Subject: Soldering machine to stand beside our toroid winders

We build winding lines for coil factories. Our customers still flux and tin the coil leads by hand, and the results vary. Please design an automatic dip-soldering machine for toroid coils, floor-standing, which we will install in their lines. We expect to take 40 a year. It should be a middle-priced machine.

The coil is 30 mm across and 13 to 15 mm thick, and weighs up to 100 g. Two 1.2 mm enamelled leads, 8 mm apart, stand 12 mm out of the rim. The last 5 mm must be fluxed, then tinned at 420 °C, held within 10 degrees. The leads should enter the solder upright or leaning by up to 20 degrees, as set on a screen, and the machine should be able to show the tinned ends to the front. We need two coils every 8 seconds, and solder ready 30 minutes after switch-on.

Coils come from two bowl feeders behind the machine and from a winder on its left. We can set the height of both. One extra hand movement per coil at the winder is acceptable. Finished coils leave on the right, where we clear them once a minute.

The machine may take 2.0 m by 1.1 m of floor with everything moving, and 2.1 m of height. It may weigh 500 kg, must roll in on its own wheels, and must then stand firm. There is 230 V single phase at 16 A, and air at 5 bar. We provide a fenced cell and fume extraction. We want emergency stops front and rear and a lockable main switch. No coil may fall if power or air fails.

Your own works mills, turns, folds, welds and prints, and you have foundries, moulders, extruders, spring makers and platers within reach, so we leave the construction to you.

---

**What eight seconds allow**

Two coils every 8 s leave 4 s each. One head must pick, flux, solder, unload and return. With stations 315, 250 and 185 mm apart, a round trip is 1500 mm. At 800 mm/s and 5 m/s² that takes 2.5 s. Lift strokes, jaws and dips add about 4.3 s, 1.0 s of it for the ladle to rise 50 mm at 50 mm/s, so the motion comes to 6.8 s. A head with one gripper fails, and a head with two has 1.2 s left for the solder to work.

A turntable would overlap the steps, but each of its four stations needs its own grippers and tilt. The single traversing head meets the rate with one set, which suits a middle-priced machine.

**Keeping the leads pointing down**

A toroid rolls, and its leads go with it. Each coil therefore gets a 0.3 mm spring-steel clip at the winder, the one hand movement allowed. Two holes take the leads and the cheeks pinch the winding. Flanges 23 mm wide rest on the walls of a 17 mm track groove, so the coil cannot turn. The clip stays on through both dips.

Two vibrating tracks, 70 mm apart, bring coils from the bowls. An air-driven loader sets the winder's coils on the left track. While the head picks, a sprung pad presses on the fourth coil of each track with about 6 N and takes the queue's push off the front ones.

**Bringing the solder to the leads**

Dipping straight into the bath makes the depth follow a falling level. Instead a titanium ladle rises out of the bath on a 50 mm stroke, full to its rim, so the surface stands at the same height every time. A smaller cup does the same for flux. The ladle's well is 96 mm from front to rear, because leads that lean by 20 degrees end 38 mm behind the upright position.

The trough is folded titanium, since tin at 420 °C attacks stainless steel. It holds 104 x 148 x 34 mm of solder, or 3.8 kg. Disc springs draw it down on a cast-iron block with three 500 W cartridges. Iron, solder and trough need about 1.2 MJ, which is 13 minutes at 1.5 kW before losses. Wire is fed until the solder touches a level probe.

A hinged blade draws dross up a 15 degree beach into a tray. Its cylinders stay about 145 mm behind the solder. The flux tank is HDPE, and a two-channel pump holds its level.

**The traverse**

The carriage, lift and head weigh about 10 kg. Accelerating them takes 10 x 5 = 50 N. A 400 W servo through a 3:1 reducer gives 1.27 x 3 x 0.94 / 0.0159 = 225 N at the belt. The peak of 650 N puts 10 N m on a reducer rated for 18. At 800 mm/s a screw of 10 mm lead would have to turn at 4800 rpm over this length, so a 15 mm toothed belt does the work.

One size 20 rail with a single long block guides the carriage. The offset weight rolls it with some 6 N m, or about 300 N across the 20 mm rail, against a rating of 21.2 kN. A second block would lengthen carriage, rail and beam by at least 92 mm.

The beam is a 90 x 20 mm aluminium bar on posts 598 mm apart. With the carriage 144 mm beyond the right post it sags about 0.12 mm, not counting the rail's stiffness.

**Lift and tilt**

The lift carries about 4 kg, so it needs 39 N, or under 60 N with acceleration. A closed-loop stepper running at 1 N m on a 10 mm lead gives 560 N. That screw runs back under load, so it needs a power-off brake. Under the carriage there are only 53 mm to the pot's jacket, too little for a 96 mm motor. On top, the motor would make a tall column taller. It stands behind the lift and drives the screw by a 1:1 belt. A brake on the motor would drop the head if that belt broke. The brake therefore sits on the screw's upper end, where it holds 1 N m against the head's 0.06 N m and makes the column 42 mm taller. Two size 15 rails take the head's overhang of about 200 mm, roughly 4 N m.

Held out level, two grippers with 100 g coils need about 0.24 N m. The tilt stepper and its 3:1 belt give 2.3 N m continuously. The bar swings 90 degrees each way, which turns the tinned ends to the front. Its two 6001 bearings share one bore, made in one pass, with spacers between them.

Each gripper closes with 30 N a finger, and with 8 N by spring when the air is gone. At a friction of 0.5, two silicone pads then hold 8 N against a coil of 1 N.

**Letting go without dropping**

The carriage's belt case passes 121 mm above the deck. Coils standing on a belt high enough for the jaws would be struck by it. The conveyor therefore rises 70 mm to meet the leads, takes the coils, sinks, and runs them out to a shelf with a silicone mat.

**Cabinet and deck**

The stations stand on a 15 mm steel deck, thick enough to be tapped anywhere. It weighs 130 kg and sits on a welded frame of 60 mm square tube. Four 150 kg castors carry the machine in. Levelling feet then lift the wheels 2 mm clear. A portal of two posts and a bar stands behind the line, and its left post carries the air unit.

**Making 40 a year**

No piece repays a mould or a pattern at this number. Covers, brackets and doors are laser-cut and folded, with relief where flanges meet at a corner. Most plates and blocks are milled or laser-cut from stock 6061, with bearing seats bored from one side and dowels where the head must go back true. Even the heater block is milled from cast bar. Guides, screw, motors, reducer, cylinders, grippers, valves, vibrators, conveyor and drives are bought.

**Leads, hoses and stops**

Cables rise through deck bushes with 10 mm collars that keep spills out. A trunking and a drag chain take them to the carriage, and two more chains serve the loader. Heater leads leave through a packed gland. Both emergency stops, both door switches and the contact of your cell's gate act on a safety relay, which cuts drives, heat, air and the brake's supply. The head moves in the open, so the gate's two-channel lead has a gland of its own in the rear panel.

**Assembly and service**

The frame is welded and coated, the electrical backplate is lowered in, and the deck closes it. Then come pot, flux, tracks, gate, loader and portal, the beam, the carriage and head, and last the screen, doors and rear panel. The pot's jacket, and then its insulation hood, slide forward to free the cartridges. The flux tank lifts off two dowels once its cup is unscrewed.

**Check against the brief**

- Volume, 40 a year: met, with jigs but no moulds or patterns.
- Two coils in 8 s: motion met at 6.8 s. Whether 1.2 s burns the enamel off 1.2 mm wire is to be tested.
- Coil size and weight: met by the jaws, which take 12 to 18 mm and hold 100 g, but missed by the clip. Its cheeks are drawn 13.8 mm apart, too wide to pinch a 13 mm winding, so it could drop off. Their free gap must come below 13 mm before release. Another size needs new clips and tracks.
- 5 mm tinned, upright to 20 degrees: met. The ladle allows a dip of 6 mm with the coil clear of its rim.
- Ends shown to the front: met, 90 degrees. The swing there and back takes 1 s, so it suits a spot check better than every cycle.
- One hand movement per coil: missed. Putting the clip on at the winder is one, but taking it off after the machine is a second. The clip's holes leave 0.2 mm round the wire for the tin, so whether it slips off is to be tested. Can you accept that second movement where you clear the shelf?
- Coils in and out: met for the exit on the right. The tracks end 10 mm inside the deck's rear edge, where the bowls must deliver coils already clipped, leads down. The winder's arm must bring its coil 100 mm in over the deck. You need to confirm both.
- 420 °C within 10 degrees, ready in 30 minutes: to be tested. The estimate is 13 minutes before losses.
- Floor: to be checked once the reach of the shelf's hood is known. Without it and with the doors shut, the machine is 1.81 m wide with both horizontal chains at full reach, and under 1.0 m deep with castor pedals swung out and supply leads.
- Height and mass: met, 1.84 m and an estimated 420 kg.
- Wheels and firm stand: met, with castors for 600 kg under 420 kg, and feet that take the load off them.
- Supply: met, 3 kW or 13 A, and air at 5 bar.
- Clearing once a minute: missed until the shelf has a hood. The mat has room for about 25 coils side by side, leads included, and a minute brings 15, but they all land at the belt's end and may heap up, which is to be tested. The carriage runs out over this shelf, so a fixed hood must keep the clearing hand away from it. How far the hood must reach is to be worked out with your fence.
- Stops and lockable switch: met.
- No coil falls from the jaws: met by the gripper springs and the brake, unless the lift belt breaks in motion. Without air the loader's hand sinks, with its coil still gripped.
- Middle price: not costed. Bought parts and working hours must be priced before release.

**Weak spots**

- The brake holds the head at rest without the lift belt. In motion it is open, so a breaking belt will still drop the head to its bumpers.
- The clips pass the cups' arms with 1.5 mm to spare, and must be taken off and returned.
- The beam runs 3.5 mm above the pot's jacket, so its warming must be measured.
- Coils stand loose on their leads on the exit belt, may tip over there, and fall about 48 mm to the mat. Whether that bends the tinned leads is still open, and must be tried before release.
- The moving head is open and relies on your fence and its gate contact. An open gate cuts the pot's heat too.
- No sensor watches the place where the loader sets down, so the left bowl must pause while the winder's coils come in.
- The bowls stand in front of the rear panel.

The model that follows has no hood over the shelf. I will not release it for building until the hood is in, the clips pinch a 13 mm winding, the price is worked out, the fall to the mat has been tried, and you have accepted the second movement with the clips.

design.py (build123d, millimetres) builds the pieces and their assembly, and ends with product, the parts list, where each made piece names the folder of its shop programs. Its other words: bodies: what moves as one, the first standing still; joins: how the copies of a body hold; joints: a tree, each at 0 in the pose drawn; stops: copies that meet at the end of a range; loops: pins that close a linkage; couples: gears, screws, belts and cables; followers: pushed along until they touch; springs: their two ends; cables: drawn only; order: each copy with the way it comes from, and how far; show: about six seconds of the product at work; yearly: how many are made in a year; spec: the ratings, loads, sizes and flows of such a product; drives: what moves each axis; tools: tool points with their payload. Part 1 of 6:

FILE: design.py
"""Automatic dip-soldering machine for toroid coils: X traverse, lift and rotation over two feed tracks, a flux cup and a solder cup."""
import math
from collections import defaultdict, namedtuple
from contextlib import contextmanager

from build123d import *


# Three sizes in a row are x, y, z. A block's origin is the middle of its underside.

# Cabinet
WIDTH = 1300
DEPTH = 850
DECK, DECK_T = 1150, 15  # top face, thickness
SKIRT, CORNER_R, SHEET = 100, 20, 1.5
TUBE, TUBE_WALL, TUBE_R = 60, 3, 5  # square tube of the frame
RAIL_WALL, RAIL_R = 5, 7.5  # the long rails are thicker, as they carry threads
FRAME_LOW, FRAME_TOP = 112, DECK - DECK_T
LEG_X, LEG_Y = WIDTH / 2 - CORNER_R - TUBE / 2, DEPTH / 2 - SHEET - TUBE / 2
CASTOR_PLATE, CASTOR_PLATE_AT = (250, 110, 10), (502, 365)
CASTOR_AT, CASTOR_H, CASTOR_HOLES, CASTOR_TRAIL, WHEEL_D, WHEEL_W = (435, 368), 100, (61.5, 51.5), 30, 75, 32
CASTOR_TURNS = (60, 35, 90, 90)
FOOT_AT, FOOT_D, FOOT_H = (608, 392), 92, 140
DECK_PAD, DECK_PAD_AT = (50, 80, 10), (545, 190)
FLOOR = (1200, 760)
DOOR, DOOR_X, DOOR_Z, DOOR_GAP = (417, 892, 22), 36.5, 621, 3  # width, height, depth; middle of the pair
DOOR_PIVOT, DOOR_SWING, PIVOT_D = 12, 102, 6  # pin from the door's side and face
OPENING = 2 * DOOR[0] + 3 * DOOR_GAP
LOCK, LOCK_FROM_EDGE, LOCK_DROP, LOCK_BARREL, LOCK_FLATS = (55, 38, 7), 30, 6, 19, 16
LOCK_DEPTH, MULLION, DOOR_TAB, DOOR_TABS_APART = 38, (30, 10), (17, 18, 60), 500
POCKET, POCKET_AT, POCKET_RIM = (213, 287, 3), (-523, 868), 6
RATING_PLATE, RATING_PLATE_AT = (120, 72, 1), (-501, 1050)
SHELF, SHELF_Y, SHELF_Z, SHELF_ARM_T = (180, 220, 16), -270, 1119, 10
SHELF_MAT = (170, 210, 6)
MAIN_SWITCH, MAIN_SWITCH_HOLES, MAIN_SWITCH_AT, SWITCH_SHAFT = (64, 64, 68), 48, (250, 950), 8  # y, z on the left side
CATCH, ACTUATOR, CATCH_HOLES, CATCH_GAP = (44, 18, 26), (44, 14, 14), 30, 0.5
FAN, FAN_AT, FAN_HOLES = 120, (260, 290), 105
MAINS_INLET, AIR_INLET, LINE_INLET, CELL_INLET = (-260, 240), (-180, 240), (-20, 240), (60, 240)  # x, z on the rear panel
UPRIGHT, UPRIGHT_X = (40, 8, 950), (-330, 400)
BACKPLATE, BACKPLATE_AT = (790, 660, 4), (35, 710)
BOARD, BOARD_HOLES, BOARD_AT, BOARD_LIFT = (280, 140, 1.6), ((268, 128), (90, 32)), (225, 690), 10
BOARD_SOCKET_Y, BOARD_PIN_PITCH = 60, 2.5  # two rows of sockets; each has its x and its row
BOARD_SOCKETS = {"x": (-115, 1), "lift": (-90, 1), "tilt": (-65, 1), "screen": (-42, 1), "heat": (-22, 1), "buttons": (0, 1), "levels": (22, 1), "x sensors": (46, 1), "carriage": (78, 1),
                 "safety": (112, 1), "24 V": (-118, -1), "hub": (-62, -1), "shelf": (0, -1), "loader": (27, -1), "conveyor": (50, -1), "line": (72, -1), "feeders": (92, -1), "motors": (112, -1)}
DUCT_L, DUCT_PITCH, DUCT_Z = 660, 30, (560, 830, 1015)
DEVICE_SIZES = {"Breaker": (36, 82, 68), "Contactor": (45, 82, 82), "Safety relay": (24, 100, 110), "Temperature controller": (45, 90, 68), "Terminals": (130, 76, 52),
                "Level relay": (18, 90, 68), "Servo drive": (45, 150, 140), "Stepper drive": (34, 105, 76), "Heater relay": (48, 75, 76)}  # width, height, depth
GROMMET_D, GROMMET_COLLAR = 26, 10  # the collar keeps spills out of the cabinet
GROMMETS = {"hose": (-350, -330), "servo": (-115, -170), "stand": (90, -180), "gate": (-330, -60), "loader": (-430, 60), "rear": (305, 190), "conveyor": (475, -205),
            "beam": (550, -335)}

# The process line: every station lies under the jaws
LINE_Y = -270
JAW_PITCH = 70
PICK_X, FLUX_X, POT_X, DROP_X = -215, 100, 350, 535

# X traverse
BEAM, BEAM_AT = (1070, 90, 20), (385, -360, 1252)
BEAM_TOP = BEAM_AT[2] + BEAM[2]
BEAM_CLIP_AT = (495, -395)  # the screw for a cable clip under the beam
POST_FOOT, POST_BOLTS, POST_FOOT_HOLES = (70, 80, 15), 30, (54, 64)
BEAM_POST, BEAM_POST_X = (28, 60, BEAM_AT[2] - DECK - POST_FOOT[2]), (13, 611)
Guide = namedtuple("Guide", "width height pitch screw sink block top holes")
GUIDE_20 = Guide(20, 17.5, 60, 5, 8.5, (92, 44), 30, (50, 32))  # size 20 profile rail, long block
GUIDE_15 = Guide(15, 15, 60, 4, 5.3, (61.4, 34), 28, (26, 26))  # size 15 profile rail
GUIDE_9W = Guide(18, 7, 30, 3, 4.5, (50.7, 30), 12, (24, 23))  # wide miniature rail 9 with the long block, MGW9H
X_RAIL, X_RAIL_AT = 930, (380, -328)
BUFFER, BUFFER_Y, END_STOP, END_STOP_BOLTS, END_STOPS_APART = (25, 20), -337, (50, 20, 52), (22, 40), 936  # the carriage plate meets a buffer 26 past the last station
Tooth = namedtuple("Tooth", "pitch land back depth face flange hub belt")
HTD5 = Tooth(5, 0.57, 1.17, 2.1, 17, 1.5, 8, 15)  # HTD 5M, 15 wide
HTD3 = Tooth(3, 0.38, 0.8, 1.25, 10.3, 1.2, 7.5, 9)  # HTD 3M, 9 wide
BELT_Y, BELT_Z, DRIVE_X, IDLER_X, X_TEETH, X_RATIO = -373, 1284, -115, 885, 20, 3
SERVO_FLANGE, SERVO_PILOT, SERVO_HOLES, SERVO_SHAFT, SERVO_L = 60, 50, 49.5, 14, 115  # 60 mm servo flange, holes on a circle of 70
REDUCER_H, REDUCER_DROP, REDUCER_NECK, REDUCER_HUB, HUB_SCREW = 87, 56, 50, (33, 38.8), (12, 10.5)
IDLER_FLANGE, IDLER_SPIGOT, IDLER_JOURNAL = (32, 10), (12, 10), 20  # diameters and lengths
IDLER_SUNK, IDLER_TRAVEL = 9, 8  # the flange slides in a pocket of the beam
KEY, KEY_SEAT, KEY_Z = (20, 5, 5), 3, 29  # DIN 6885 key in the reducer's shaft
PULLEY_GUARD, GUARD_ROOM, GUARD_ROOM_X, GUARD_SLOT, GUARD_SLOTS_APART = (62, 50, 33), (46, 42, 30), 4, (24, 9, 22), 31
TRUNKING, TRUNKING_L, TRUNKING_X = (12, 19), 710, -146
LINK_PITCH, LINK_H, LINK_W, LINK_SEAT, LINK_BEND = 25, 22, 28, 12, 47
CHAIN_Y, CHAIN_X, CHAIN_TRAY, BRACKET_T = -422, 622, (156, 58, 26), 3
X_SENSORS, X_SENSOR_Y, SENSOR_LEAD = (-25, 90, 785), -366, 23  # limit, home, limit; a limit trips 5 past the last station, 21 before the buffer

# Carriage and lift
CAR_X = 520
CAR_PLATE, CAR_PLATE_Y, CAR_STEP = (94, 251, 20), -274.5, (66, 14)  # the step for the motor: length, depth
CAR_Z = BEAM_TOP + GUIDE_20.top
CAR_TOP = CAR_Z + CAR_PLATE[2]
BELT_CLAMP, CLAMP_PLATE = (50, 16, 26), (50, 3, 25)
CLAMP_HEEL, CLAMP_GROOVE, CLAMP_TEETH = 1.7, (3.2, 2.2, 16.5), 9  # the plate seats on the heel and keeps the belt's teeth in the grooves
LIFT_STROKE, LIFT_LEAD, LIFT_TEETH, LIFT_CENTRES, LIFT_BELT_TURN = 120, 10, 24, 96, 68
MOTOR_SHIFT, PILOT_SLOT = (-4, 2), 39  # both steppers slide along y: in to take the belt, out to tighten it
BUMPER = (12, 7)
BELT_CASE, CASE_ROOM, CASE_ROOM_R, CASE_SLOT = (LIFT_CENTRES + 48, 40, 31), (43, 35, 29), 14, 11
SCREW_X, SCREW_D, NUT_D, NUT_HOLES = 502, 16, 28, 26.9  # ball screw 16 x 10, flange holes on a circle of 38
LIFT_PLATE, LIFT_PLATE_X, LIFT_RAIL, LIFT_RAILS_APART = (12, 110, 194), 558, 190, 70
LIFT_TOP = CAR_TOP + LIFT_PLATE[2]
TOP_PLATE, BEARING_CAP = (82, 80, 12), (42, 42, 3)
BEARING_FLOAT = 1.5  # over the screw's upper bearing
SLIDE, SLIDE_Z, LIFT_BLOCK_Z = (44, 112, 47), 1450, 1478
B6001, B6000, B6900 = (12, 17.1, 28, 8), (10, 15.1, 26, 8), (10, 13.8, 22, 6)  # ball bearings: bore, inner ring, outside, width
STEPPER, STEPPER_PILOT, STEPPER_HOLES, STEPPER_HOLE_D, STEPPER_SHAFT = 56.4, 38.1, 47.14, 5.1, 8  # NEMA 23
LIFT_MOTOR_L, TILT_MOTOR_L, FLAT = 96, 56, 0.5
LIFT_BRAKE, LIFT_BRAKE_HOLES, BRAKE_HUB = (56, 32), 46, (18, 8, 42)  # diameter and length; circle of its three holes; the hub's outside, bore and length

# Head
HEAD_X, TILT_Z, TILT_SWING = 300, 1470, 90
HEAD_ARM, TILT_HOUSING, TILT_FACE = (144, 10, 44), (45, 78, 44), 425
ARM_DOWEL = (-14, 0, -22)  # from the first dowel to the second, at each end of the arm
TILT_PLATE, TILT_TEETH, TILT_CENTRES = (5, 144, 62), (20, 60), 56.8
TILT_SPACER, TILT_RING, TILT_COLLAR, TILT_SPIGOT, TILT_JOURNAL = 26, 6, 7, 20, 69  # lengths along the shaft
TILT_COLLAR_D, TILT_FLATS, BEARING_SPACER, PULLEY_SPACER = 16, (59, -9), (27.8, 24), (16.5, 12.2)  # the flats run from there to the ends
TILT_BAR = (131, 24, 24)
TILT_FLAG, TILT_STOP_R, TILT_STOP_TURN = (21, 8, 6), 18, 117  # the flag meets a stop screw 5 degrees past each end
TILT_COVER, TILT_COVER_Y, TILT_COVER_SCREWS = (144, 70, 30), 18, (-41, 82)
GRIPPER, FINGER = (24, 18, 36), (4, 14, 12)
FINGER_OPEN, FINGER_RESERVE = 2, 1  # the pads meet the coil before the stroke ends
JAW, PAD = (2, 14, 31), (1.5, 12, 12)
COIL_D, COIL_HOLE, COIL_T, COIL_LEAD, COIL_DROP = 30, 13, 14, 12, 72  # drop: from the gripper's seat to the coil's middle
LEAD_D, LEADS_APART = 1.2, 8
CARRIER, CARRIER_T, CARRIER_R = (23, 26), 0.3, 1.2  # over the flanges; strip; bend radius
CARRIER_FLOOR, CARRIER_DROP, CARRIER_LIP, CARRIER_PINCH = (15.4, 10.4), 5, 9, 0.1  # drop: from the coil's middle to the flanges

# Twin-rod air cylinders, bore 16
TWIN, TWIN_DEAD, TWIN_NOSE, TWIN_HOLES, TWIN_SIDE_HOLES, TWIN_RODS = (54, 21), 45, 11, 38, (20, 50), 22
REED, REED_X = (4, 18), 1.5 - TWIN[0] / 2  # round switch in the cylinder's C groove
CUP_STROKE, FLUX_STROKE, SKIM_LIFT, SKIM_SWEEP, LOADER_LIFT, CONVEYOR_LIFT = 50, 40, 20, 200, 150, 70

# Pot, flux, skimmer, conveyor, tracks
POT, POT_Y, POT_T, SOLDER_LEVEL = (104, 152, 48), -233, 2, 36  # heights count from the trough's underside
BEACH_Z, BEACH_L, BEACH_SLOPE = 26, 51, 15  # the rear wall runs out in a beach, whose lip is the overflow, 5 over the solder
HEATER_BLOCK, POT_STUD, POT_STUDS = (108, 146, 24), (14, 22), (88, 100)
TROUGH_STUDS, TROUGH_STUD_L, TROUGH_STUD_HOLE, DISC_SPRING = (30, 90), 35, 8, (15, 5.2, 0.7, 0.9)  # the spring: outside, bore, thickness, fitted height
UNDERLAY = (108, 146, 20)
HEATER_D, HEATER_L, HEATER_PITCH, KEEPER = 12.5, 130, 30, (72, 9, 2)
JACKET, JACKET_Y, LIP, INSULATION, JACKET_AIR = (140, 236, 98.5), -258, 20, 13, 3  # air parts it from the trough all round
POT_GLAND_Y, POT_GLAND_H = -344, 20
PROBE_BRACKET, PROBE_BRACKET_AT, PROBES_APART, PROBE_Z, PROBE_REACH, PROBE_DIP = (28, 36, 115), (428, -174), 16, 1256, 31, 22
CUP, CUP_WELL, CUP_WELL_R, CUP_REACH, CUP_DROP = (96, 50, 15), (92, 46, 12), 6, 95, 49
LADLE, LADLE_WELL = (96, 100, 15), (92, 96, 12)  # it reaches to the rear, so that the leads dip at any tilt from -10 to 40 degrees
LADLE_ARM_Y = LINE_Y + 48  # its arm and cylinder keep behind the coils' path
FLUX_TANK, FLUX_WELL, FLUX_WELL_R = (116, 80, 88), (106, 60, 50), 11
FLUX_PORTS = {"flux feed": 48, "flux return": 72}  # above the deck; the return sets the level, 10 over the lowered cup
FLUX_HIGH = 80  # the level switch stops the pump here, 8 under the rim
SKIM_Y, SKIM_NOSE_Y, SKIM_BLOCK, HINGE_BLOCK = 75, 6, (54, 46, 25), (64, 32, 20)
BLADE, BLADE_REACH, BLADE_DROP, BLADE_NECK = (84, 2, 51), 95, 35, 52  # reach and drop: from its hinge to its edge
BLADE_EAR, BLADE_HINGE, BLADE_STOP, BLADE_SWING = (34, 28), 8, 16, 11  # the hinge lies so far before the rods' plate, the stop screw so far before the hinge
DROSS_TRAY, DROSS_TRAY_Y = (118, 56, 78), -90
PUMP_AT, BOTTLE_AT, BOTTLE_D, BOTTLE_HOLDER = (200, -235), (173, 25), 64, (88, 80, 70)
CONVEYOR, CONVEYOR_X, ROLLER_D = (212, 56, 18), 546, 13
CONVEYOR_PLATE, CONVEYOR_LIFT_X, CONVEYOR_WINDOW, KERB = (100, 80, 6), 516, (84, 26), (96, 38, 3)
CONVEYOR_HANGER, CONVEYOR_HANGER_X = (124, 34, 104), 486
TRACK, TRACK_Y, TRACK_GROOVE, TRACK_LEAD_IN, TRACK_STOP = (30, 700, 40), 65, (17, 25), 1, (30, 47, 6)
TRACK_FULL_Y = -90  # a coil that stands here stops the bowl and the loader
VIBRATOR, VIBRATOR_Y = (50, 180, 77), 120
AIR_COCK_AT, COCK_STUD, G_EIGHTH = (-160, -340), (16, 25), (9.73, 0.907)  # G1/8: diameter, pitch

# Gate over the tracks
TABLE, TABLE_AT, TUNNEL = (295, 120, 30), (-300.5, -155, 1274), (20, 16)
TABLE_LEG_D, TABLE_LEG_X, TABLE_LEG_Y = 20, (-364, -215), (-200, -110)
FEED_CONTROL, FEED_CONTROL_X = (56, 50, 78), (-414, -298)
IONISER, IONISER_AT = (76, 24, 41), (-204, -130)  # diameter, depth, height of its axis
GATE_COLUMN, GATE_X, GATE_Y, GATE_RAIL = (74, 20, 261), -308, -163, 245
GATE_CLIP_AT = (-30, 1439)  # the screw for a cable clip: from the middle of the column, height
GATE_TOP, GATE_SLIDE, GATE_SLIDE_X, GATE_Z, GATE_STROKE = (74, 62, 12), (92, 20, 72), -303, 1525, 40
GATE_CYLINDER, GATE_CYLINDER_X = (29, 29, 75), -316
SLIDE_CAP, SLIDE_CAP_X = (34, 3), -283
GATE_ARM_T, GATE_ARM_Z, GATE_BAR = 10, 1368, (100, 20)
GATE_PIN, GATE_FOOT, GATE_PAD_T, GATE_PIN_LIFT, GATE_SPRING = (12, 34), (32, 4), 2, 8, (8, 0.6, 20)  # the spring: outside, wire, fitted length
GATE_SLIDE_Y = GATE_Y - GATE_COLUMN[1] / 2 - GUIDE_9W.top - GATE_SLIDE[1] / 2
GATE_PIN_Y = GATE_SLIDE_Y + (GATE_SLIDE[1] + GATE_ARM_T) / 2

# Loader for a coupled winder
LOADER_POST, LOADER_POST_AT = (48, 48, 417), (-501, 26)
LOADER_ARM, LOADER_ARM_AT = (530, 12, 76), (-447, -4, 1512)
LOADER_X, LOADER_Y, LOADER_STROKE, LOADER_NOSE_Z, HANGER_T = -550, -70, 300, 1498, 4
RODLESS, SLIDER = (420, 30, 25), (56, 30, 14.5)
LOADER_PLATE, LOADER_PLATE_AT = (72, 10, 318), (-556, -54.5, 1520)
LOADER_COVER, LOADER_COVER_NOTCH = (70, 52, 272), (36, 98)
VALVE_SHELF, SHELF_WAY_Y, VALVE_COVER, VALVE_COVER_AT = (144, 274, 8), 52, (140, 220, 128), (-322, 132)
VALVE, VALVE_COIL = (48, 27, 18), (27, 22, 18)

# Portal, valve stand, wire feed, rear stop
PORTAL_POST, PORTAL_X, PORTAL_Y, PORTAL_CAP = (100, 50, 632), (-68, 472), -35, 12
PORTAL_FOOT, PORTAL_BAR, PORTAL_GROOVE, PORTAL_GROOVE_AT = (104, 90, 20), (640, 15, 60), (510, 14, 10), (32, 310)
PORTAL_TOP = DECK + PORTAL_FOOT[2] + PORTAL_POST[2]
PORTAL_STRIP, PORTAL_STRIP_SCREWS, PORTAL_STRIP_Z = (34, 3, 596), 562, 1488
STAND, STAND_AT, VALVE_PLATE_T, AIR_RAIL, AIR_NOZZLE = (64, 20, 255), (17, -117), 6, (200, 20, 20), 125
STAND_VALVES = ((-100, 1470, 0), (18, 1478, 180), (82, 1467, 90), (92, 1388, 270))  # x, z, turn
HUB, HUB_PITCH, PLUG_L = (22, 190, 12), 20, 22
HUB_SOCKETS, HUB_FIBRES = [(-1, row) for row in (0, 1, 2, 6, 7)] + [(1, row) for row in range(8)], (13, -2, -17, -32)  # side and row; heights on the left side
MAST, MAST_AT, REEL, REEL_Z = (44, 20, 402), (232, 110), (150, 49), 1448
STOP_POST, STOP_POST_AT, STOP_BOX = (64, 20, 210), (418, 310), (64, 50, 44)
AIR_UNIT_Z = 1545

# Screen
CONSOLE, CONSOLE_AT, CONSOLE_LEAN = (256, 196, 72), (-462, -324, 1456), 8  # width, height, depth; middle of its face
CONSOLE_PLAY = 0.4  # round the back, for paint and bends
CONSOLE_BACK = (*[side - 2 * (SHEET + CONSOLE_PLAY) for side in CONSOLE[:2]], 20)
SCREEN, SCREEN_AT, SCREEN_CUT_OUT, GLASS = (200, 146, 6), (-24, 20), (192, 138), (154, 86)
SCREEN_CLAMP, SCREEN_CLAMPS, CLAMP_TONGUE = (12, 6, 10), (120, 137), (8, 1.5, 4)
STOP_AT, BUTTONS_AT = (96, 56), ((96, 11), (96, -18))
CONSOLE_POST_D, CONSOLE_POST_WALL, CONSOLE_FLANGE, CONSOLE_SEAT, CONSOLE_SEAT_X = 42, 3, (120, 8), (100, 54, 8), -19

# Screws: pitch, clearance hole, head diameter, counterbore, hexagon key
Metric = namedtuple("Metric", "pitch clear head bore key")
METRIC = {2: Metric(0.4, 2.4, 3.8, 4.4, 1.5), 3: Metric(0.5, 3.4, 5.5, 6.5, 2.5), 4: Metric(0.7, 4.5, 7, 8, 3), 5: Metric(0.8, 5.5, 8.5, 9.5, 4),
          6: Metric(1, 6.6, 10, 11, 5), 8: Metric(1.25, 9, 13, 14.5, 6), 10: Metric(1.5, 11, 16, 18, 8), 12: Metric(1.75, 13.5, 18, 20, 10), 16: Metric(2, 17.5, 24, 26, 14)}
LEAD_IN, TIGHT, DOWEL = 0.4, 0.01, (5, 14)

UP, DOWN, LEFT, RIGHT, FRONT, BACK = (Vector(v) for v in ((0, 0, 1), (0, 0, -1), (-1, 0, 0), (1, 0, 0), (0, -1, 0), (0, 1, 0)))
ON, UNDER = (Align.CENTER, Align.CENTER, Align.MIN), (Align.CENTER, Align.CENTER, Align.MAX)
CUT = Mode.SUBTRACT

ALU, STEEL, DC01, STAINLESS, TITANIUM = "aluminium 6061-T6", "mild steel S235", "steel DC01", "stainless steel 304", "titanium grade 2"
GREY, GREEN, CREAM, WHITE, BLACK = "#6f7e82 paint", "#b2bfa6 paint", "#cdcbbb paint", "#c9c9c9 paint", "#1e1e22 paint"
BLACK_ANODISED, GREY_ANODISED = "black anodised", "#626365 anodised"


# ---------------------------------------------------------------- Shared features

PIECES = {}
HOLES = defaultdict(list)  # the screw holes of each piece in its own coordinates; the bolted joints of the layout fill it
ScrewHole = namedtuple("ScrewHole", "kind mouth way d depth drilled")


def made(name, material, finish, **more):
    def note(function):
        PIECES[name] = {"folder": function.__name__.removeprefix("make_"), "material": material, "finish": finish, **more}
        return function
    return note


def bought(name, sold_as, material=None, finish=None, grams=None, **more):
    def note(function):
        PIECES[name] = {"bought": sold_as, **({"material": material, "finish": finish, "grams": grams} if material else {}), **more}
        return function
    return note


def thread(d, pitch, z0, z1, male=True):
    return [{"male": male, "d": d, "pitch": pitch, "from": [0, 0, z0], "to": [0, 0, z1]}]


def screw_holes(name):
    """Cuts the clearance holes, counterbores and threads of the piece's bolted joints."""
    cutters = []
    for hole in HOLES[name]:
        mouth = Plane(hole.mouth, z_dir=hole.way)
        cutters.append(Solid.make_cylinder(hole.d / 2, hole.depth, mouth))
        if hole.drilled > hole.depth:
            cutters.append(Solid.make_cylinder((hole.d - METRIC[hole.d].pitch) / 2, hole.drilled - hole.depth, mouth.offset(hole.depth)))
    if cutters:
        add(cutters, mode=CUT)


def block(size, place=(0, 0, 0), radius=0, mode=Mode.ADD):
    """A box that stands on place, with its upright edges rounded."""
    with BuildSketch(Plane(Vector(place), RIGHT, UP)) as outline:
        RectangleRounded(size[0], size[1], radius) if radius else Rectangle(size[0], size[1])
    extrude(outline.sketch, amount=size[2], mode=mode)


def boss(d, length, place=(0, 0, 0), way=UP, mode=Mode.ADD):
    """A cylinder from place along way."""
    with Locations(Plane(Vector(place), z_dir=way)):
        Cylinder(d / 2, length, align=ON, mode=mode)


def bore(d, length, place=(0, 0, 0), way=UP, lead_in=False):
    boss(d, length, place, way, CUT)
    if lead_in:
        with Locations(Plane(Vector(place), z_dir=way)):
            Cone(d / 2 + LEAD_IN, d / 2, LEAD_IN, align=ON, mode=CUT)


def bent_section(plane, points, t, radius=None):
    """The section of a bent sheet: the points run along one face, and the metal lies to their left."""
    near = [Vector(p) for p in points]
    sides = [UP.cross(b - a).normalized() for a, b in zip(near, near[1:])]
    far = [p + (a + b) * (t / (1 + a.dot(b))) for p, a, b in zip(near, [sides[0], *sides], [*sides, sides[-1]])]
    with BuildSketch() as section:
        Polygon(*near, *far[::-1], align=None)
        for k in range(1, len(near) - 1):
            outer, inner = (near[k], far[k]) if sides[k - 1].cross(sides[k]).Z > 0 else (far[k], near[k])
            fillet(section.vertices().sort_by_distance(inner)[0], radius or t)
            fillet(section.vertices().sort_by_distance(outer)[0], (radius or t) + t)
    return plane * section.sketch


def pan(size, t, lip=0):
    """A sheet on z = 0 with four flanges folded up; with lip, the front and rear flanges end in a foot."""
    x, y, h = size[0] / 2, size[1] / 2, size[2]
    relief = 2 * t + 0.5
    across = [(-y - lip, h - t), (-y, h - t), (-y, 0), (y, 0), (y, h - t), (y + lip, h - t)] if lip else [(-y, h), (-y, 0), (y, 0), (y, h)]
    extrude(bent_section(Plane.XZ, [(-x, h), (-x, 0), (x, 0), (x, h)], t), amount=y - relief, both=True)
    extrude(bent_section(Plane.YZ, across, t), amount=x - relief, both=True)


def motor_slots(plane, depth):
    """Slots for a stepper's pilot and screws; the plane's x runs the way that tightens the belt."""
    travel = MOTOR_SHIFT[1] - MOTOR_SHIFT[0]
    with BuildSketch(plane) as slots:
        with Locations((sum(MOTOR_SHIFT) / 2, 0)):
            SlotCenterToCenter(travel, PILOT_SLOT)
            with GridLocations(STEPPER_HOLES, STEPPER_HOLES, 2, 2):
                SlotCenterToCenter(travel, METRIC[4].clear)
    extrude(slots.sketch, amount=depth, mode=CUT)


def flat_shaft(d, z0, z1, flat_length):
    """A shaft along z with a flat for a set screw at its upper end, facing +x."""
    boss(d, z1 - z0, (0, 0, z0))
    block((2, d, flat_length), (d / 2 - FLAT + 1, 0, z1 - flat_length), mode=CUT)


def pitch_radius(tooth, teeth):
    return teeth * tooth.pitch / (2 * math.pi)


def loop_height(links):
    """Between the two runs of a drag chain that turns back in so many links."""
    return LINK_PITCH / math.sin(math.pi / 2 / links)


X_CHAIN_Z = BEAM_AT[2] + LINK_SEAT
X_CHAIN_TOP = X_CHAIN_Z + loop_height(5) + LINK_SEAT
LOADER_ARM_TOP = LOADER_ARM_AT[2] + LOADER_ARM[2]
LOADER_EDGE = LOADER_PLATE_AT[0] + LOADER_PLATE[0] / 2
LOADER_LOOP = loop_height(4) + 2 * LINK_SEAT
LIFT_BELT_RUN = RIGHT.rotate(Axis.Z, LIFT_BELT_TURN) * LIFT_CENTRES
TRACK_X = (PICK_X - JAW_PITCH / 2, PICK_X + JAW_PITCH / 2)
CONSOLE_FACE = Location(CONSOLE_AT, (90 - CONSOLE_LEAN, 0, 0))
CONSOLE_UNDERSIDE = CONSOLE_FACE * Location((CONSOLE_SEAT_X, -CONSOLE[1] / 2 - CONSOLE_SEAT[2], -CONSOLE[2] / 2), (-90, 0, 0))
CONSOLE_POST_AT = (CONSOLE_UNDERSIDE.position.X, CONSOLE_UNDERSIDE.position.Y)
CONSOLE_POST_L = CONSOLE_UNDERSIDE.position.Z - DECK - CONSOLE_FLANGE[1]
TROUGH_Z = DECK + POT_STUD[1] + HEATER_BLOCK[2]
POT_LIP = Vector(POT[1] / 2, BEACH_Z) + RIGHT.rotate(Axis.Z, BEACH_SLOPE) * BEACH_L
TRACK_COIL_Z = DECK + VIBRATOR[2] + TRACK[2] + CARRIER_DROP
SHELF_ARMS_Y = [SHELF_Y + side * (SHELF[1] + SHELF_ARM_T) / 2 for side in (-1, 1)]


# ---------------------------------------------------------------- Cabinet

def frame_tube(name, length, wall=TUBE_WALL, radius=TUBE_R):
    with BuildPart() as tube:
        with BuildSketch():
            RectangleRounded(TUBE, TUBE, radius)
            RectangleRounded(TUBE - 2 * wall, TUBE - 2 * wall, radius - wall, mode=CUT)
        extrude(amount=length / 2, both=True)
        screw_holes(name)
    return tube.part


def drilled_bar(name, size):
    with BuildPart() as bar:
        Box(*size, align=ON)
        screw_holes(name)
    return bar.part


def drilled_plate(name, size, radius=3):
    with BuildPart() as plate:
        Box(*size, align=ON)
        fillet(plate.edges().filter_by(Axis.Z), radius)
        screw_holes(name)
    return plate.part


@made("Leg", STEEL, GREY)
def make_leg():
    return frame_tube("Leg", FRAME_TOP - FRAME_LOW)


@made("Side rail", STEEL, GREY)
def make_side_rail():
    return frame_tube("Side rail", 2 * LEG_Y - TUBE)


@made("Rear rail", STEEL, GREY)
def make_rear_rail():
    return frame_tube("Rear rail", 2 * LEG_X - TUBE, RAIL_WALL, RAIL_R)


@made("Sill rail", STEEL, GREY)
def make_sill_rail():
    return frame_tube("Sill rail", 2 * LEG_X - TUBE, RAIL_WALL, RAIL_R)


@made("Header rail", STEEL, GREY)
def make_header_rail():
    return frame_tube("Header rail", 2 * LEG_X - TUBE, RAIL_WALL, RAIL_R)


@made("Castor plate", STEEL, GREY)
def make_castor_plate():
    return drilled_plate("Castor plate", CASTOR_PLATE, 6)


@made("Deck pad", STEEL, GREY)
def make_deck_pad():
    return drilled_plate("Deck pad", DECK_PAD)


@made("Upright", STEEL, GREY)
def make_upright():
    return drilled_bar("Upright", UPRIGHT)


@made("Mullion", STEEL, GREY)
def make_mullion():  # keeper of the lock
    return drilled_bar("Mullion", (*MULLION, FRAME_TOP - FRAME_LOW - 2 * TUBE))


@made("Shelf arm", STEEL, GREY)
def make_shelf_arm():
    return drilled_bar("Shelf arm", (SHELF[0] + CORNER_R, SHELF_ARM_T, SHELF[2]))


@made("Cabinet floor", DC01, GREY)
def make_cabinet_floor():
    with BuildPart() as floor:
        with BuildSketch():
            Rectangle(*FLOOR)
            with GridLocations(2 * LEG_X, 2 * LEG_Y, 2, 2):
                Rectangle(TUBE + 12, TUBE + 12, mode=CUT)
        extrude(amount=SHEET)
    return floor.part


def side_skin(name, reach, notches=()):
    """A side of the cabinet, wrapped round both corners; reach is the width of the panel beside the doors."""
    y = DEPTH / 2
    with BuildPart() as skin:
        extrude(bent_section(Plane.XY, [(reach, y), (0, y), (0, -y), (reach, -y)], SHEET, CORNER_R - SHEET), amount=FRAME_TOP - SKIRT, dir=UP)
        for place in notches:
            block((10, SHELF_ARM_T + 1, SHELF[2] + 1), (0, -place, SHELF_Z - SKIRT - 0.5), mode=CUT)
        screw_holes(name)
    return skin.part


@made("Left skin", DC01, GREY)
def make_left_skin():
    return side_skin("Left skin", (WIDTH - OPENING) / 2 + DOOR_X)


@made("Right skin", DC01, GREY)
def make_right_skin():
    return side_skin("Right skin", (WIDTH - OPENING) / 2 - DOOR_X, SHELF_ARMS_Y)


@made("Header", DC01, GREY)
def make_header():
    with BuildPart() as header:
        Box(OPENING, SHEET, FRAME_TOP - DOOR_Z - DOOR[1] / 2 - DOOR_GAP, align=UNDER)
    return header.part


@made("Sill", DC01, GREY)
def make_sill():
    with BuildPart() as sill:
        Box(OPENING, SHEET, FRAME_LOW + TUBE - SKIRT, align=ON)
    return sill.part


@made("Shelf", DC01, GREY)
def make_shelf():
    with BuildPart() as shelf:
        pan(SHELF, 2)
    return shelf.part


@made("Shelf mat", "silicone", "dark grey rubber")
def make_shelf_mat():  # the finished coils land on it
    return drilled_plate("Shelf mat", SHELF_MAT, 5)


def door(name, locked):
    """A folded pan with its face on z = 0; the pivot pins are at -x."""
    with BuildPart() as leaf:
        pan(DOOR, SHEET)
        bore(PIVOT_D + 0.2, DOOR[1], (DOOR_PIVOT - DOOR[0] / 2, -DOOR[1] / 2, DOOR_PIVOT), BACK)
        if locked:
            with BuildSketch():
                with Locations((DOOR[0] / 2 - LOCK_FROM_EDGE, -LOCK_DROP)):
                    Circle(LOCK_BARREL / 2 + 0.15)
                    Rectangle(LOCK_FLATS + 0.3, 2 * LOCK_BARREL, mode=Mode.INTERSECT)
            extrude(amount=SHEET, mode=CUT)
        screw_holes(name)
    return leaf.part


@made("Left door", DC01, GREEN)
def make_left_door():
    return door("Left door", locked=False)


@made("Right door", DC01, GREEN)
def make_right_door():
    return door("Right door", locked=True)


@made("Door tab", DC01, GREEN)
def make_door_tab():  # reaches from the left door behind the right one
    with BuildPart() as tab:
        extrude(bent_section(Plane.XY, [(0, -DOOR_TAB[1]), (0, 0), (DOOR_TAB[0], 0)], 2), amount=DOOR_TAB[2] / 2, both=True)
    return tab.part


@made("Rating plate", STAINLESS, "stainless steel")
def make_rating_plate():
    return drilled_plate("Rating plate", RATING_PLATE, 2)


@made("Rear panel", DC01, GREY)
def make_rear_panel():
    with BuildPart() as panel:
        with BuildSketch(Plane.XZ):
            RectangleRounded(OPENING - 4, FRAME_TOP - SKIRT - 2, 2, align=(Align.CENTER, Align.MIN))
            with Locations((FAN_AT[0] - DOOR_X, FAN_AT[1] - SKIRT)):
                with GridLocations(1, 10, 1, 10):
                    SlotOverall(88, 6, mode=CUT)
            with Locations((-150, 900)):
                with GridLocations(110, 12, 3, 6):
                    SlotOverall(88, 6, mode=CUT)
            with Locations(*[(x - DOOR_X, z - SKIRT) for x, z in (MAINS_INLET, AIR_INLET, LINE_INLET, CELL_INLET)]):
                Circle(10.2, mode=CUT)  # for M20 glands
        extrude(amount=SHEET)
        screw_holes("Rear panel")
    return panel.part


@made("Backplate", "galvanised steel DX51D", "zinc steel")
def make_backplate():
    return drilled_plate("Backplate", BACKPLATE, 5)


@made("Control board", "FR4", "green")
def make_control_board():
    with BuildPart() as board:
        Box(*BOARD, align=ON)
        screw_holes("Control board")
    return board.part


@made("Deck", STEEL, "nickel")
def make_deck():
    with BuildPart() as deck:
        with BuildSketch():
            RectangleRounded(WIDTH, DEPTH, CORNER_R)
            with Locations(*GROMMETS.values(), CONSOLE_POST_AT, (POT_X, POT_GLAND_Y)):
                Circle(GROMMET_D / 2, mode=CUT)
            with Locations(AIR_COCK_AT):
                Circle(COCK_STUD[0] / 2 + 0.25, mode=CUT)
            with Locations((CONVEYOR_LIFT_X, LINE_Y)):
                RectangleRounded(*CONVEYOR_WINDOW, 4, mode=CUT)
        extrude(amount=DECK_T)
        screw_holes("Deck")
    return deck.part


# ---------------------------------------------------------------- X traverse

@made("Post foot", ALU, BLACK_ANODISED)
def make_post_foot():
    return drilled_plate("Post foot", POST_FOOT, 5)


@made("Beam post", ALU, "aluminium")
def make_beam_post():
    return drilled_bar("Beam post", BEAM_POST)


@made("Beam", ALU, GREY_ANODISED)
def make_beam():
    with BuildPart() as beam:
        Box(*BEAM, align=ON)
        with BuildSketch():
            with Locations((DRIVE_X - BEAM_AT[0], BELT_Y - BEAM_AT[1])):
                Circle(SERVO_PILOT / 2)
            with Locations((IDLER_X - BEAM_AT[0], BELT_Y - BEAM_AT[1])):
                SlotCenterToCenter(IDLER_TRAVEL, IDLER_SPIGOT[0])
            with Locations(*[(x - SENSOR_LEAD - BEAM_AT[0], X_SENSOR_Y - BEAM_AT[1]) for x in X_SENSORS]):
                Circle(4)  # for the sensors' leads
        extrude(amount=BEAM[2], mode=CUT)
        with BuildSketch(Plane.XY.offset(BEAM[2])):
            with Locations((IDLER_X - BEAM_AT[0], BELT_Y - BEAM_AT[1])):
                SlotCenterToCenter(IDLER_TRAVEL, IDLER_FLANGE[0])
        extrude(amount=-IDLER_SUNK, mode=CUT)
        screw_holes("Beam")
    return beam.part


@made("Idler axle", "steel C45", "blackened steel")
def make_idler_axle():
    with BuildPart() as axle:
        boss(IDLER_FLANGE[0] - 0.2, IDLER_FLANGE[1], (0, 0, -IDLER_SUNK))
        boss(IDLER_SPIGOT[0] - 0.1, IDLER_SPIGOT[1], (0, 0, -IDLER_SUNK), DOWN)
        boss(B6900[1] - 0.3, 2)
        boss(B6900[0] + TIGHT, IDLER_JOURNAL, (0, 0, 2))  # m5 seat of two 6900 bearings
        ends = axle.edges().filter_by(GeomType.CIRCLE).sort_by(Axis.Z)
        chamfer([ends[0], ends[-1]], LEAD_IN)
        screw_holes("Idler axle")
    return axle.part


@made("End stop", ALU, GREY_ANODISED)
def make_end_stop():
    return drilled_plate("End stop", END_STOP, 1)


@made("Chain tray", STAINLESS, "stainless steel")
def make_chain_tray():
    with BuildPart() as tray:
        extrude(bent_section(Plane.YZ, [(0, 0), (-CHAIN_TRAY[1], 0), (-CHAIN_TRAY[1], CHAIN_TRAY[2])], BRACKET_T), amount=CHAIN_TRAY[0], dir=RIGHT)
        screw_holes("Chain tray")
    return tray.part


@made("Chain bracket", STAINLESS, "stainless steel")
def make_chain_bracket():
    rise = X_CHAIN_TOP - CAR_TOP
    with BuildPart() as bracket:
        extrude(bent_section(Plane.XZ, [(0, 0), (34, 0), (34, rise), (114, rise)], BRACKET_T), amount=30, both=True)
        screw_holes("Chain bracket")
    return bracket.part


@made("Carriage plate", ALU, "aluminium")
def make_carriage_plate():
    x, y = SCREW_X - CAR_X, LINE_Y - CAR_PLATE_Y
    with BuildPart() as plate:
        block(CAR_PLATE, radius=3)
        block((CAR_PLATE[0], *CAR_STEP), (0, (CAR_PLATE[1] - CAR_STEP[0]) / 2, CAR_PLATE[2] - CAR_STEP[1]), mode=CUT)
        bore(B6001[2], 2 * B6001[3], (x, y, CAR_PLATE[2]), DOWN, lead_in=True)  # H7 seat of two 6001 bearings
        bore(B6001[2] - 4, CAR_PLATE[2], (x, y, 0))
        motor_slots(Plane(Vector(x, y) + LIFT_BELT_RUN, BACK, UP), CAR_PLATE[2])
        screw_holes("Carriage plate")
    return plate.part


@made("Belt clamp", STEEL, "blackened steel")
def make_belt_clamp():  # also the flag of the X sensors
    length, face, top = BELT_CLAMP[0], BELT_CLAMP[1] / 2, CLAMP_GROOVE[2]
    with BuildPart() as clamp:
        Box(*BELT_CLAMP, align=ON)
        block((length, CLAMP_HEEL, BELT_CLAMP[2] - top), (0, -face - CLAMP_HEEL / 2, top))
        with BuildSketch(Plane.XZ.offset(face)):
            with GridLocations(HTD5.pitch, 1, CLAMP_TEETH, 1):
                SlotOverall(2 * top, CLAMP_GROOVE[0], rotation=90)
        extrude(amount=-CLAMP_GROOVE[1], mode=CUT)
        screw_holes("Belt clamp")
    return clamp.part


@made("Pulley guard", ALU, GREY_ANODISED)
def make_pulley_guard():  # the belt leaves by two slots that a finger can't enter
    with BuildPart() as guard:
        block(PULLEY_GUARD, radius=4)
        block(GUARD_ROOM, (GUARD_ROOM_X, 0, 0), GUARD_ROOM[1] / 3, CUT)
        for side in (-1, 1):
            block(GUARD_SLOT, ((PULLEY_GUARD[0] - GUARD_SLOT[0]) / 2, side * GUARD_SLOTS_APART / 2, 0), mode=CUT)
        screw_holes("Pulley guard")
    return guard.part


@made("Clamp plate", STEEL, "blackened steel")
def make_clamp_plate():
    return drilled_bar("Clamp plate", CLAMP_PLATE)


# ---------------------------------------------------------------- Lift and head

@made("Lift plate", ALU, "aluminium")
def make_lift_plate():
    return drilled_bar("Lift plate", LIFT_PLATE)


@made("Bearing cap", STAINLESS, "stainless steel")
def make_bearing_cap():
    with BuildPart() as cap:
        block(BEARING_CAP, radius=4)
        bore(B6001[2] - 4, BEARING_CAP[2])
        screw_holes("Bearing cap")
    return cap.part


@made("Top plate", ALU, "aluminium")
def make_top_plate():
    with BuildPart() as plate:
        block(TOP_PLATE, (LIFT_PLATE_X + LIFT_PLATE[0] / 2 - TOP_PLATE[0] / 2 - SCREW_X, 0, 0), radius=6)
        bore(B6000[2], B6000[3] + BEARING_FLOAT, lead_in=True)  # H7 seat in which a 6000 bearing floats
        bore(B6000[2] - 4, TOP_PLATE[2])
        screw_holes("Top plate")
    return plate.part


@made("Lift guard", STAINLESS, "stainless steel")
def make_lift_guard():
    """Keeps fingers from under the descending slide."""
    with BuildPart() as guard:
        extrude(bent_section(Plane.YZ, [(-20, 0), (0, 0), (0, 66)], 2), amount=39, both=True)
        screw_holes("Lift guard")
    return guard.part


@made("Belt case", ALU, "aluminium")
def make_belt_case():  # shuts the lift belt in against fingers and the pot's heat
    floor = BELT_CASE[2] - CASE_ROOM[2]
    with BuildPart() as case:
        block(BELT_CASE, radius=CASE_ROOM_R + 2)
        for side in (-1, 1):
            block(CASE_ROOM, (side * LIFT_CENTRES / 2, 0, floor), CASE_ROOM_R, CUT)
            block((LIFT_CENTRES, CASE_SLOT, CASE_ROOM[2]), (0, side * (CASE_ROOM[1] - CASE_SLOT) / 2, floor), mode=CUT)
        screw_holes("Belt case")
    return case.part


@made("Lift slide", ALU, "aluminium")
def make_lift_slide():
    with BuildPart() as slide:
        block(SLIDE, radius=2)
        bore(NUT_D, SLIDE[2], (0, 0, SLIDE[2]), DOWN, lead_in=True)
        screw_holes("Lift slide")
    return slide.part


@made("Head arm", ALU, "aluminium")
def make_head_arm():
    with BuildPart() as arm:
        Box(*HEAD_ARM, align=ON)
        fillet(arm.edges().filter_by(Axis.Y), 5)
        screw_holes("Head arm")
    return arm.part


@made("Tilt housing", ALU, "aluminium")
def make_tilt_housing():
    """The origin lies on the shaft's axis, in the face for the motor plate."""
    with BuildPart() as housing:
        with Locations((-TILT_HOUSING[0] / 2, (TILT_HOUSING[1] - SLIDE[1]) / 2, 0)):
            Box(*TILT_HOUSING)
        fillet(housing.edges().filter_by(Axis.X), 3)
        bore(B6001[2], 2 * B6001[3] + TILT_SPACER, way=LEFT, lead_in=True)  # H7 seat of two 6001 bearings
        bore(B6001[2] - 4, TILT_HOUSING[0], way=LEFT)
        screw_holes("Tilt housing")
    return housing.part


@made("Tilt motor plate", ALU, "aluminium")
def make_tilt_motor_plate():
    with BuildPart() as plate:
        with BuildSketch(Plane.YZ):
            with Locations((TILT_CENTRES + 32 - TILT_PLATE[1] / 2, 0)):
                RectangleRounded(*TILT_PLATE[1:], 5)
            Circle(B6001[2] / 2 - 2, mode=CUT)
        extrude(amount=TILT_PLATE[0])
        motor_slots(Plane((0, TILT_CENTRES, 0), BACK, RIGHT), TILT_PLATE[0])
        screw_holes("Tilt motor plate")
    return plate.part


@made("Tilt shaft", "steel C45", "bright steel")
def make_tilt_shaft():
    with BuildPart() as shaft:
        boss(B6001[0] - 0.02, TILT_JOURNAL)
        boss(B6001[0] + TIGHT, 2 * B6001[3] + TILT_SPACER)  # m5 seat of both bearings
        boss(TILT_COLLAR_D, TILT_COLLAR, way=DOWN)
        boss(B6001[0] - 0.03, TILT_COLLAR + TILT_SPIGOT, way=DOWN)
        ends = shaft.edges().filter_by(GeomType.CIRCLE).sort_by(Axis.Z)
        chamfer([ends[0], ends[-1]], LEAD_IN)
        for z in (TILT_FLATS[0], TILT_FLATS[1] - TILT_SPIGOT):
            block((2, 12, TILT_SPIGOT), (B6001[0] / 2 - FLAT + 1, 0, z), mode=CUT)
    return shaft.part


def sleeve(outside, inside, length):
    with BuildPart() as ring:
        Cylinder(outside / 2, length, align=ON)
        Hole(inside / 2)
    return ring.part


@made("Bearing spacer", ALU, "aluminium")
def make_bearing_spacer():
    return sleeve(*BEARING_SPACER, TILT_SPACER)


@made("Inner spacer", ALU, "aluminium")
def make_inner_spacer():
    return sleeve(*PULLEY_SPACER, TILT_SPACER)


@made("Pulley spacer", ALU, "aluminium")
def make_pulley_spacer():
    return sleeve(*PULLEY_SPACER, TILT_RING)


@made("Tilt bar", ALU, "aluminium")
def make_tilt_bar():
    with BuildPart() as bar:
        Box(*TILT_BAR, align=(Align.MAX, Align.CENTER, Align.CENTER))
        bore(B6001[0], TILT_SPIGOT + 3, way=LEFT, lead_in=True)
        screw_holes("Tilt bar")
    return bar.part


@made("Tilt flag", STEEL, "blackened steel")
def make_tilt_flag():  # the home sensor sees it at -90 degrees
    return drilled_plate("Tilt flag", TILT_FLAG, 0.5)


@made("Tilt cover", STAINLESS, "stainless steel")
def make_tilt_cover():
    with BuildPart() as cover:
        pan(TILT_COVER, 1)
        screw_holes("Tilt cover")
    return cover.part


@made("Jaw", STAINLESS, "stainless steel")
def make_jaw():
    with BuildPart() as jaw:
        Box(*JAW, align=ON)
        fillet(jaw.edges().filter_by(Axis.X), 1)
        screw_holes("Jaw")
    return jaw.part


@made("Jaw pad", "silicone", "#d9776a rubber")
def make_jaw_pad():
    with BuildPart() as pad:
        Box(*PAD, align=ON)
        fillet(pad.edges().filter_by(Axis.X), 1)
    return pad.part


# ---------------------------------------------------------------- Pot, flux, skimmer, tracks

@made("Heater block", "cast iron", "cast iron")
def make_heater_block():
    with BuildPart() as plate:
        Box(*HEATER_BLOCK, align=ON)
        with GridLocations(*TROUGH_STUDS, 2, 2):
            Hole(TROUGH_STUD_HOLE / 2)  # wide, so that the iron grows freely under the titanium
        for k in (-1, 0, 1):
            bore(HEATER_D, HEATER_L + 0.5, (k * HEATER_PITCH, -HEATER_BLOCK[1] / 2, HEATER_BLOCK[2] / 2), BACK)
        screw_holes("Heater block")
    return plate.part


@made("Heater keeper", STAINLESS, "stainless steel")
def make_heater_keeper():  # covers the lower edge of the cartridges, under their leads
    return drilled_plate("Heater keeper", KEEPER, 2)


@made("Pot trough", TITANIUM, "titanium")
def make_pot_trough():
    y = POT[1] / 2
    with BuildPart() as trough:
        extrude(bent_section(Plane.YZ, [(-y, POT[2]), (-y, 0), (y, 0), (y, BEACH_Z), POT_LIP], POT_T, 2 * POT_T), amount=POT[0] / 2, both=True)
    return trough.part


@made("Pot end", TITANIUM, "titanium")
def make_pot_end():
    y = POT[1] / 2
    with BuildPart() as end:
        with BuildSketch(Plane.YZ) as outline:
            Polygon((-y, 0), (y, 0), (y, BEACH_Z), (POT_LIP.X, POT_LIP.Y), (POT_LIP.X, POT[2]), (-y, POT[2]), align=None)
            fillet(outline.vertices(), 1)
        extrude(amount=POT_T / 2, both=True)
    return end.part


@made("Pot jacket", STAINLESS, "stainless steel")
def make_pot_jacket():
    """Its top lies on z = 0. Open at the rear, it draws off forward and bares the heaters."""
    x, y, h = JACKET[0] / 2, JACKET[1] / 2, JACKET[2]
    relief = 2 * SHEET + 0.5
    with BuildPart() as jacket:
        extrude(bent_section(Plane.XZ.offset(-y), [(-x, h), (-x, 0), (x, 0), (x, h)], SHEET), amount=2 * y - relief, dir=FRONT)
        extrude(bent_section(Plane.YZ, [(-y - LIP, h - SHEET), (-y, h - SHEET), (-y, 0), (0, 0)], SHEET), amount=x - relief, both=True)
        block((POT[0], JACKET[1], SHEET), (0, POT_Y - POT[1] / 2 + POT_T - JACKET_Y + y, 0), radius=2, mode=CUT)
        screw_holes("Pot jacket")
    return jacket.part


@made("Jacket back", STAINLESS, "stainless steel")
def make_jacket_back():
    with BuildPart() as back:
        extrude(bent_section(Plane.YZ, [(0, JACKET[2]), (0, 0), (LIP, 0)], SHEET), amount=JACKET[0] / 2, both=True)
        with BuildSketch(Plane.XZ):
            with Locations((0, TROUGH_Z - DECK + BEACH_Z)):
                RectangleRounded(POT[0] + 2 * (POT_T + JACKET_AIR), JACKET[2], 2, align=(Align.CENTER, Align.MIN))
        extrude(amount=-SHEET, mode=CUT)
        screw_holes("Jacket back")
    return back.part


@made("Probe bracket", STAINLESS, "stainless steel")
def make_probe_bracket():
    with BuildPart() as bracket:
        extrude(bent_section(Plane.XZ, [(0, PROBE_BRACKET[2]), (0, 0), (PROBE_BRACKET[0], 0)], BRACKET_T), amount=PROBE_BRACKET[1] / 2, both=True)
        screw_holes("Probe bracket")
    return bracket.part


def shallow_cup(size, well):
    with BuildPart() as cup:
        block(size, radius=2)
        block(well, (0, 0, size[2] - well[2]), CUP_WELL_R, CUT)
    return cup.part


@made("Dip cup", TITANIUM, "titanium")
def make_dip_cup():
    return shallow_cup(CUP, CUP_WELL)


@made("Ladle", TITANIUM, "titanium")
def make_ladle():
    return shallow_cup(LADLE, LADLE_WELL)


@made("Cup arm", TITANIUM, "titanium")
def make_cup_arm():
    x = CUP_REACH - CUP[0] / 2 - POT_T
    with BuildPart() as arm:
        extrude(bent_section(Plane.XZ, [(-10, 0), (x, 0), (x, -CUP_DROP)], POT_T, 2 * POT_T), amount=CUP[1] / 2, both=True)
        screw_holes("Cup arm")
    return arm.part

@made("Flux tank", "HDPE", "white plastic")
def make_flux_tank():
    with BuildPart() as tank:
        block(FLUX_TANK, radius=5)
        block(FLUX_WELL, (0, 0, FLUX_TANK[2] - FLUX_WELL[2]), FLUX_WELL_R, CUT)
        screw_holes("Flux tank")
    return tank.part


@made("Bottle holder", STAINLESS, "stainless steel")
def make_bottle_holder():
    x, h = BOTTLE_HOLDER[0] / 2, BOTTLE_HOLDER[2]
    with BuildPart() as holder:
        extrude(bent_section(Plane.XZ, [(-x - LIP, 0), (-x, 0), (-x, h), (x, h), (x, 0), (x + LIP, 0)], SHEET), amount=BOTTLE_HOLDER[1] / 2, both=True)
        bore(BOTTLE_D + 1, SHEET, (0, 0, h))
        screw_holes("Bottle holder")
    return holder.part


@made("Skimmer block", ALU, "aluminium")
def make_skimmer_block():
    return drilled_plate("Skimmer block", SKIM_BLOCK, 2)


@made("Hinge block", ALU, "aluminium")
def make_hinge_block():
    return drilled_bar("Hinge block", HINGE_BLOCK)


@made("Skimmer", TITANIUM, "titanium")
def make_skimmer():
    """A hoe that hangs by its weight and rides up the pot's beach. The origin lies on its hinge."""
    x, neck, t, top = BLADE[0] / 2, BLADE_NECK / 2, BLADE[1], BLADE[2] - BLADE_DROP
    ear, low = HINGE_BLOCK[0] / 2 + 0.25 + t, top - BLADE_EAR[1]
    half = [(x, -BLADE_DROP), (x, 16 - BLADE_DROP), (neck, 26 - BLADE_DROP), (neck, top)]
    with BuildPart() as hoe:
        extrude(bent_section(Plane.YZ, [(BLADE_HINGE, top), (-BLADE_REACH, top), (-BLADE_REACH, -BLADE_DROP)], t, 2 * t), amount=x, both=True)
        with BuildSketch(Plane.XZ) as outline:
            Polygon(*half, *[(-u, v) for u, v in half[::-1]], align=None)
            fillet(outline.vertices().filter_by(lambda v: v.Y < 0), 2)
        extrude(amount=BLADE_REACH, both=True, mode=Mode.INTERSECT)
        extrude(bent_section(Plane.XZ.offset(-BLADE_HINGE), [(ear, low), (ear, top), (-ear, top), (-ear, low)], t, 2 * t), amount=BLADE_EAR[0], dir=FRONT)
        bore(PIVOT_D + 0.2, 2 * ear, (-ear, 0, 0), RIGHT)
        play = round(BLADE_STOP * math.radians(BLADE_SWING), 1)  # round the head of the stop screw
        bore(METRIC[4].head + play, 2 * ear, LEFT * ear + FRONT.rotate(Axis.X, BLADE_SWING / 2) * BLADE_STOP, RIGHT)
    return hoe.part


@made("Dross tray", STAINLESS, "stainless steel")
def make_dross_tray():
    x, y, h = DROSS_TRAY[0] / 2, DROSS_TRAY[1] / 2, DROSS_TRAY[2]
    with BuildPart() as tray:
        extrude(bent_section(Plane.XZ, [(-x, h), (-x, 0), (x, 0), (x, h)], SHEET), amount=y - SHEET, both=True)
    return tray.part


@made("Tray side", STAINLESS, "stainless steel")
def make_tray_side():
    return drilled_plate("Tray side", (DROSS_TRAY[0], DROSS_TRAY[2], SHEET), 1)


@made("Conveyor plate", ALU, "aluminium")
def make_conveyor_plate():
    return drilled_plate("Conveyor plate", CONVEYOR_PLATE)


@made("Kerb", "silicone", "dark grey rubber")
def make_kerb():  # keeps spills out of the window for the conveyor's cylinder
    with BuildPart() as kerb:
        block(KERB, radius=10)
        block((*CONVEYOR_WINDOW, KERB[2]), radius=4, mode=CUT)
    return kerb.part


@made("Conveyor hanger", STAINLESS, "stainless steel")
def make_conveyor_hanger():
    width, flange, drop = CONVEYOR_HANGER
    with BuildPart() as hanger:
        extrude(bent_section(Plane.YZ, [(0, -drop), (0, 0), (-flange, 0)], HANGER_T), amount=width / 2, both=True)
        screw_holes("Conveyor hanger")
    return hanger.part


@made("Feed track", ALU, GREY_ANODISED)
def make_feed_track():
    """The carriers hang in the groove, with their flanges on both walls."""
    with BuildPart() as track:
        Box(*TRACK, align=ON)
        block((TRACK_GROOVE[0], TRACK[1], TRACK_GROOVE[1]), (0, 0, TRACK[2] - TRACK_GROOVE[1]), mode=CUT)
        chamfer(track.edges().filter_by(Axis.Y).group_by(Axis.Z)[-1].sort_by(Axis.X)[1:3], TRACK_LEAD_IN)
        screw_holes("Feed track")
    return track.part


@made("Track stop", ALU, GREY_ANODISED)
def make_track_stop():
    return drilled_plate("Track stop", TRACK_STOP, 2)


@made("Coil carrier", "stainless spring steel 301", "stainless steel", flexible=True)
def make_coil_carrier():
    """A clip that keeps the coil from rolling: two holes take the leads, two lips cradle the rim, and the cheeks pinch a winding 13 to 15 thick.
    It goes on at the winder and stays on through both dips. The origin is the coil's middle."""
    r = COIL_D / 2 + CARRIER_T
    half = [(CARRIER_FLOOR[0] / 2 + CARRIER_T, -r), (COIL_T / 2 + CARRIER_T - 2 * CARRIER_PINCH, -CARRIER_DROP), (CARRIER[0] / 2, -CARRIER_DROP)]
    root = Vector(r * math.tan(math.radians(22.5)), -r)
    tip = root + RIGHT.rotate(Axis.Z, 45) * CARRIER_LIP
    cheek = [(CARRIER_FLOOR[1] / 2, -r), (CARRIER_FLOOR[1] / 2, 2.5 - r), (CARRIER[1] / 2, -CARRIER_DROP - 2.5), (CARRIER[1] / 2, 0)]
    with BuildPart() as carrier:
        extrude(bent_section(Plane.XZ, [*[(-x, z) for x, z in half[::-1]], *half], CARRIER_T, CARRIER_R), amount=CARRIER[1] / 2, both=True)
        with BuildSketch(Plane.YZ):
            Polygon(*cheek, *[(-y, z) for y, z in cheek[::-1]], align=None)
        extrude(amount=CARRIER[0], both=True, mode=Mode.INTERSECT)
        extrude(bent_section(Plane.YZ, [(-tip.X, tip.Y), (-root.X, root.Y), root, tip], CARRIER_T, CARRIER_R), amount=CARRIER_FLOOR[1] / 2, both=True)
        with GridLocations(LEADS_APART, 1, 2, 1):
            Hole(LEAD_D / 2 + 0.2)
    return carrier.part


# ---------------------------------------------------------------- Gate

@made("Table leg", ALU, "aluminium")
def make_table_leg():
    with BuildPart() as leg:
        Cylinder(TABLE_LEG_D / 2, TABLE_AT[2] - DECK, align=ON)
        screw_holes("Table leg")
    return leg.part


@made("Gate table", ALU, CREAM)
def make_gate_table():
    with BuildPart() as table:
        block(TABLE, radius=3)
        for x in TRACK_X:
            block((TUNNEL[0], TABLE[1], TUNNEL[1]), (x - TABLE_AT[0], 0, 0), mode=CUT)
            bore(GATE_FOOT[0] + 2, TABLE[2], (x - TABLE_AT[0], GATE_PIN_Y - TABLE_AT[1], 0))
        screw_holes("Gate table")
    return table.part


@made("Gate column", ALU, CREAM)
def make_gate_column():
    return drilled_bar("Gate column", GATE_COLUMN)


@made("Gate top", ALU, BLACK_ANODISED)
def make_gate_top():
    with BuildPart() as top:
        block(GATE_TOP, (0, (GATE_COLUMN[1] - GATE_TOP[1]) / 2, 0), radius=3)
        bore(10, GATE_TOP[2], (GATE_CYLINDER_X - GATE_X, GATE_SLIDE_Y - GATE_Y, 0))
        screw_holes("Gate top")
    return top.part


@made("Gate slide", ALU, CREAM)
def make_gate_slide():
    with BuildPart() as slide:
        Box(*GATE_SLIDE)
        fillet(slide.edges().filter_by(Axis.Y), 4)
        screw_holes("Gate slide")
    return slide.part


@made("Slide cap", STAINLESS, "stainless steel")
def make_slide_cap():
    with BuildPart() as cap:
        Cylinder(SLIDE_CAP[0] / 2, SLIDE_CAP[1], align=ON)
        Hole(4)
        screw_holes("Slide cap")
    return cap.part
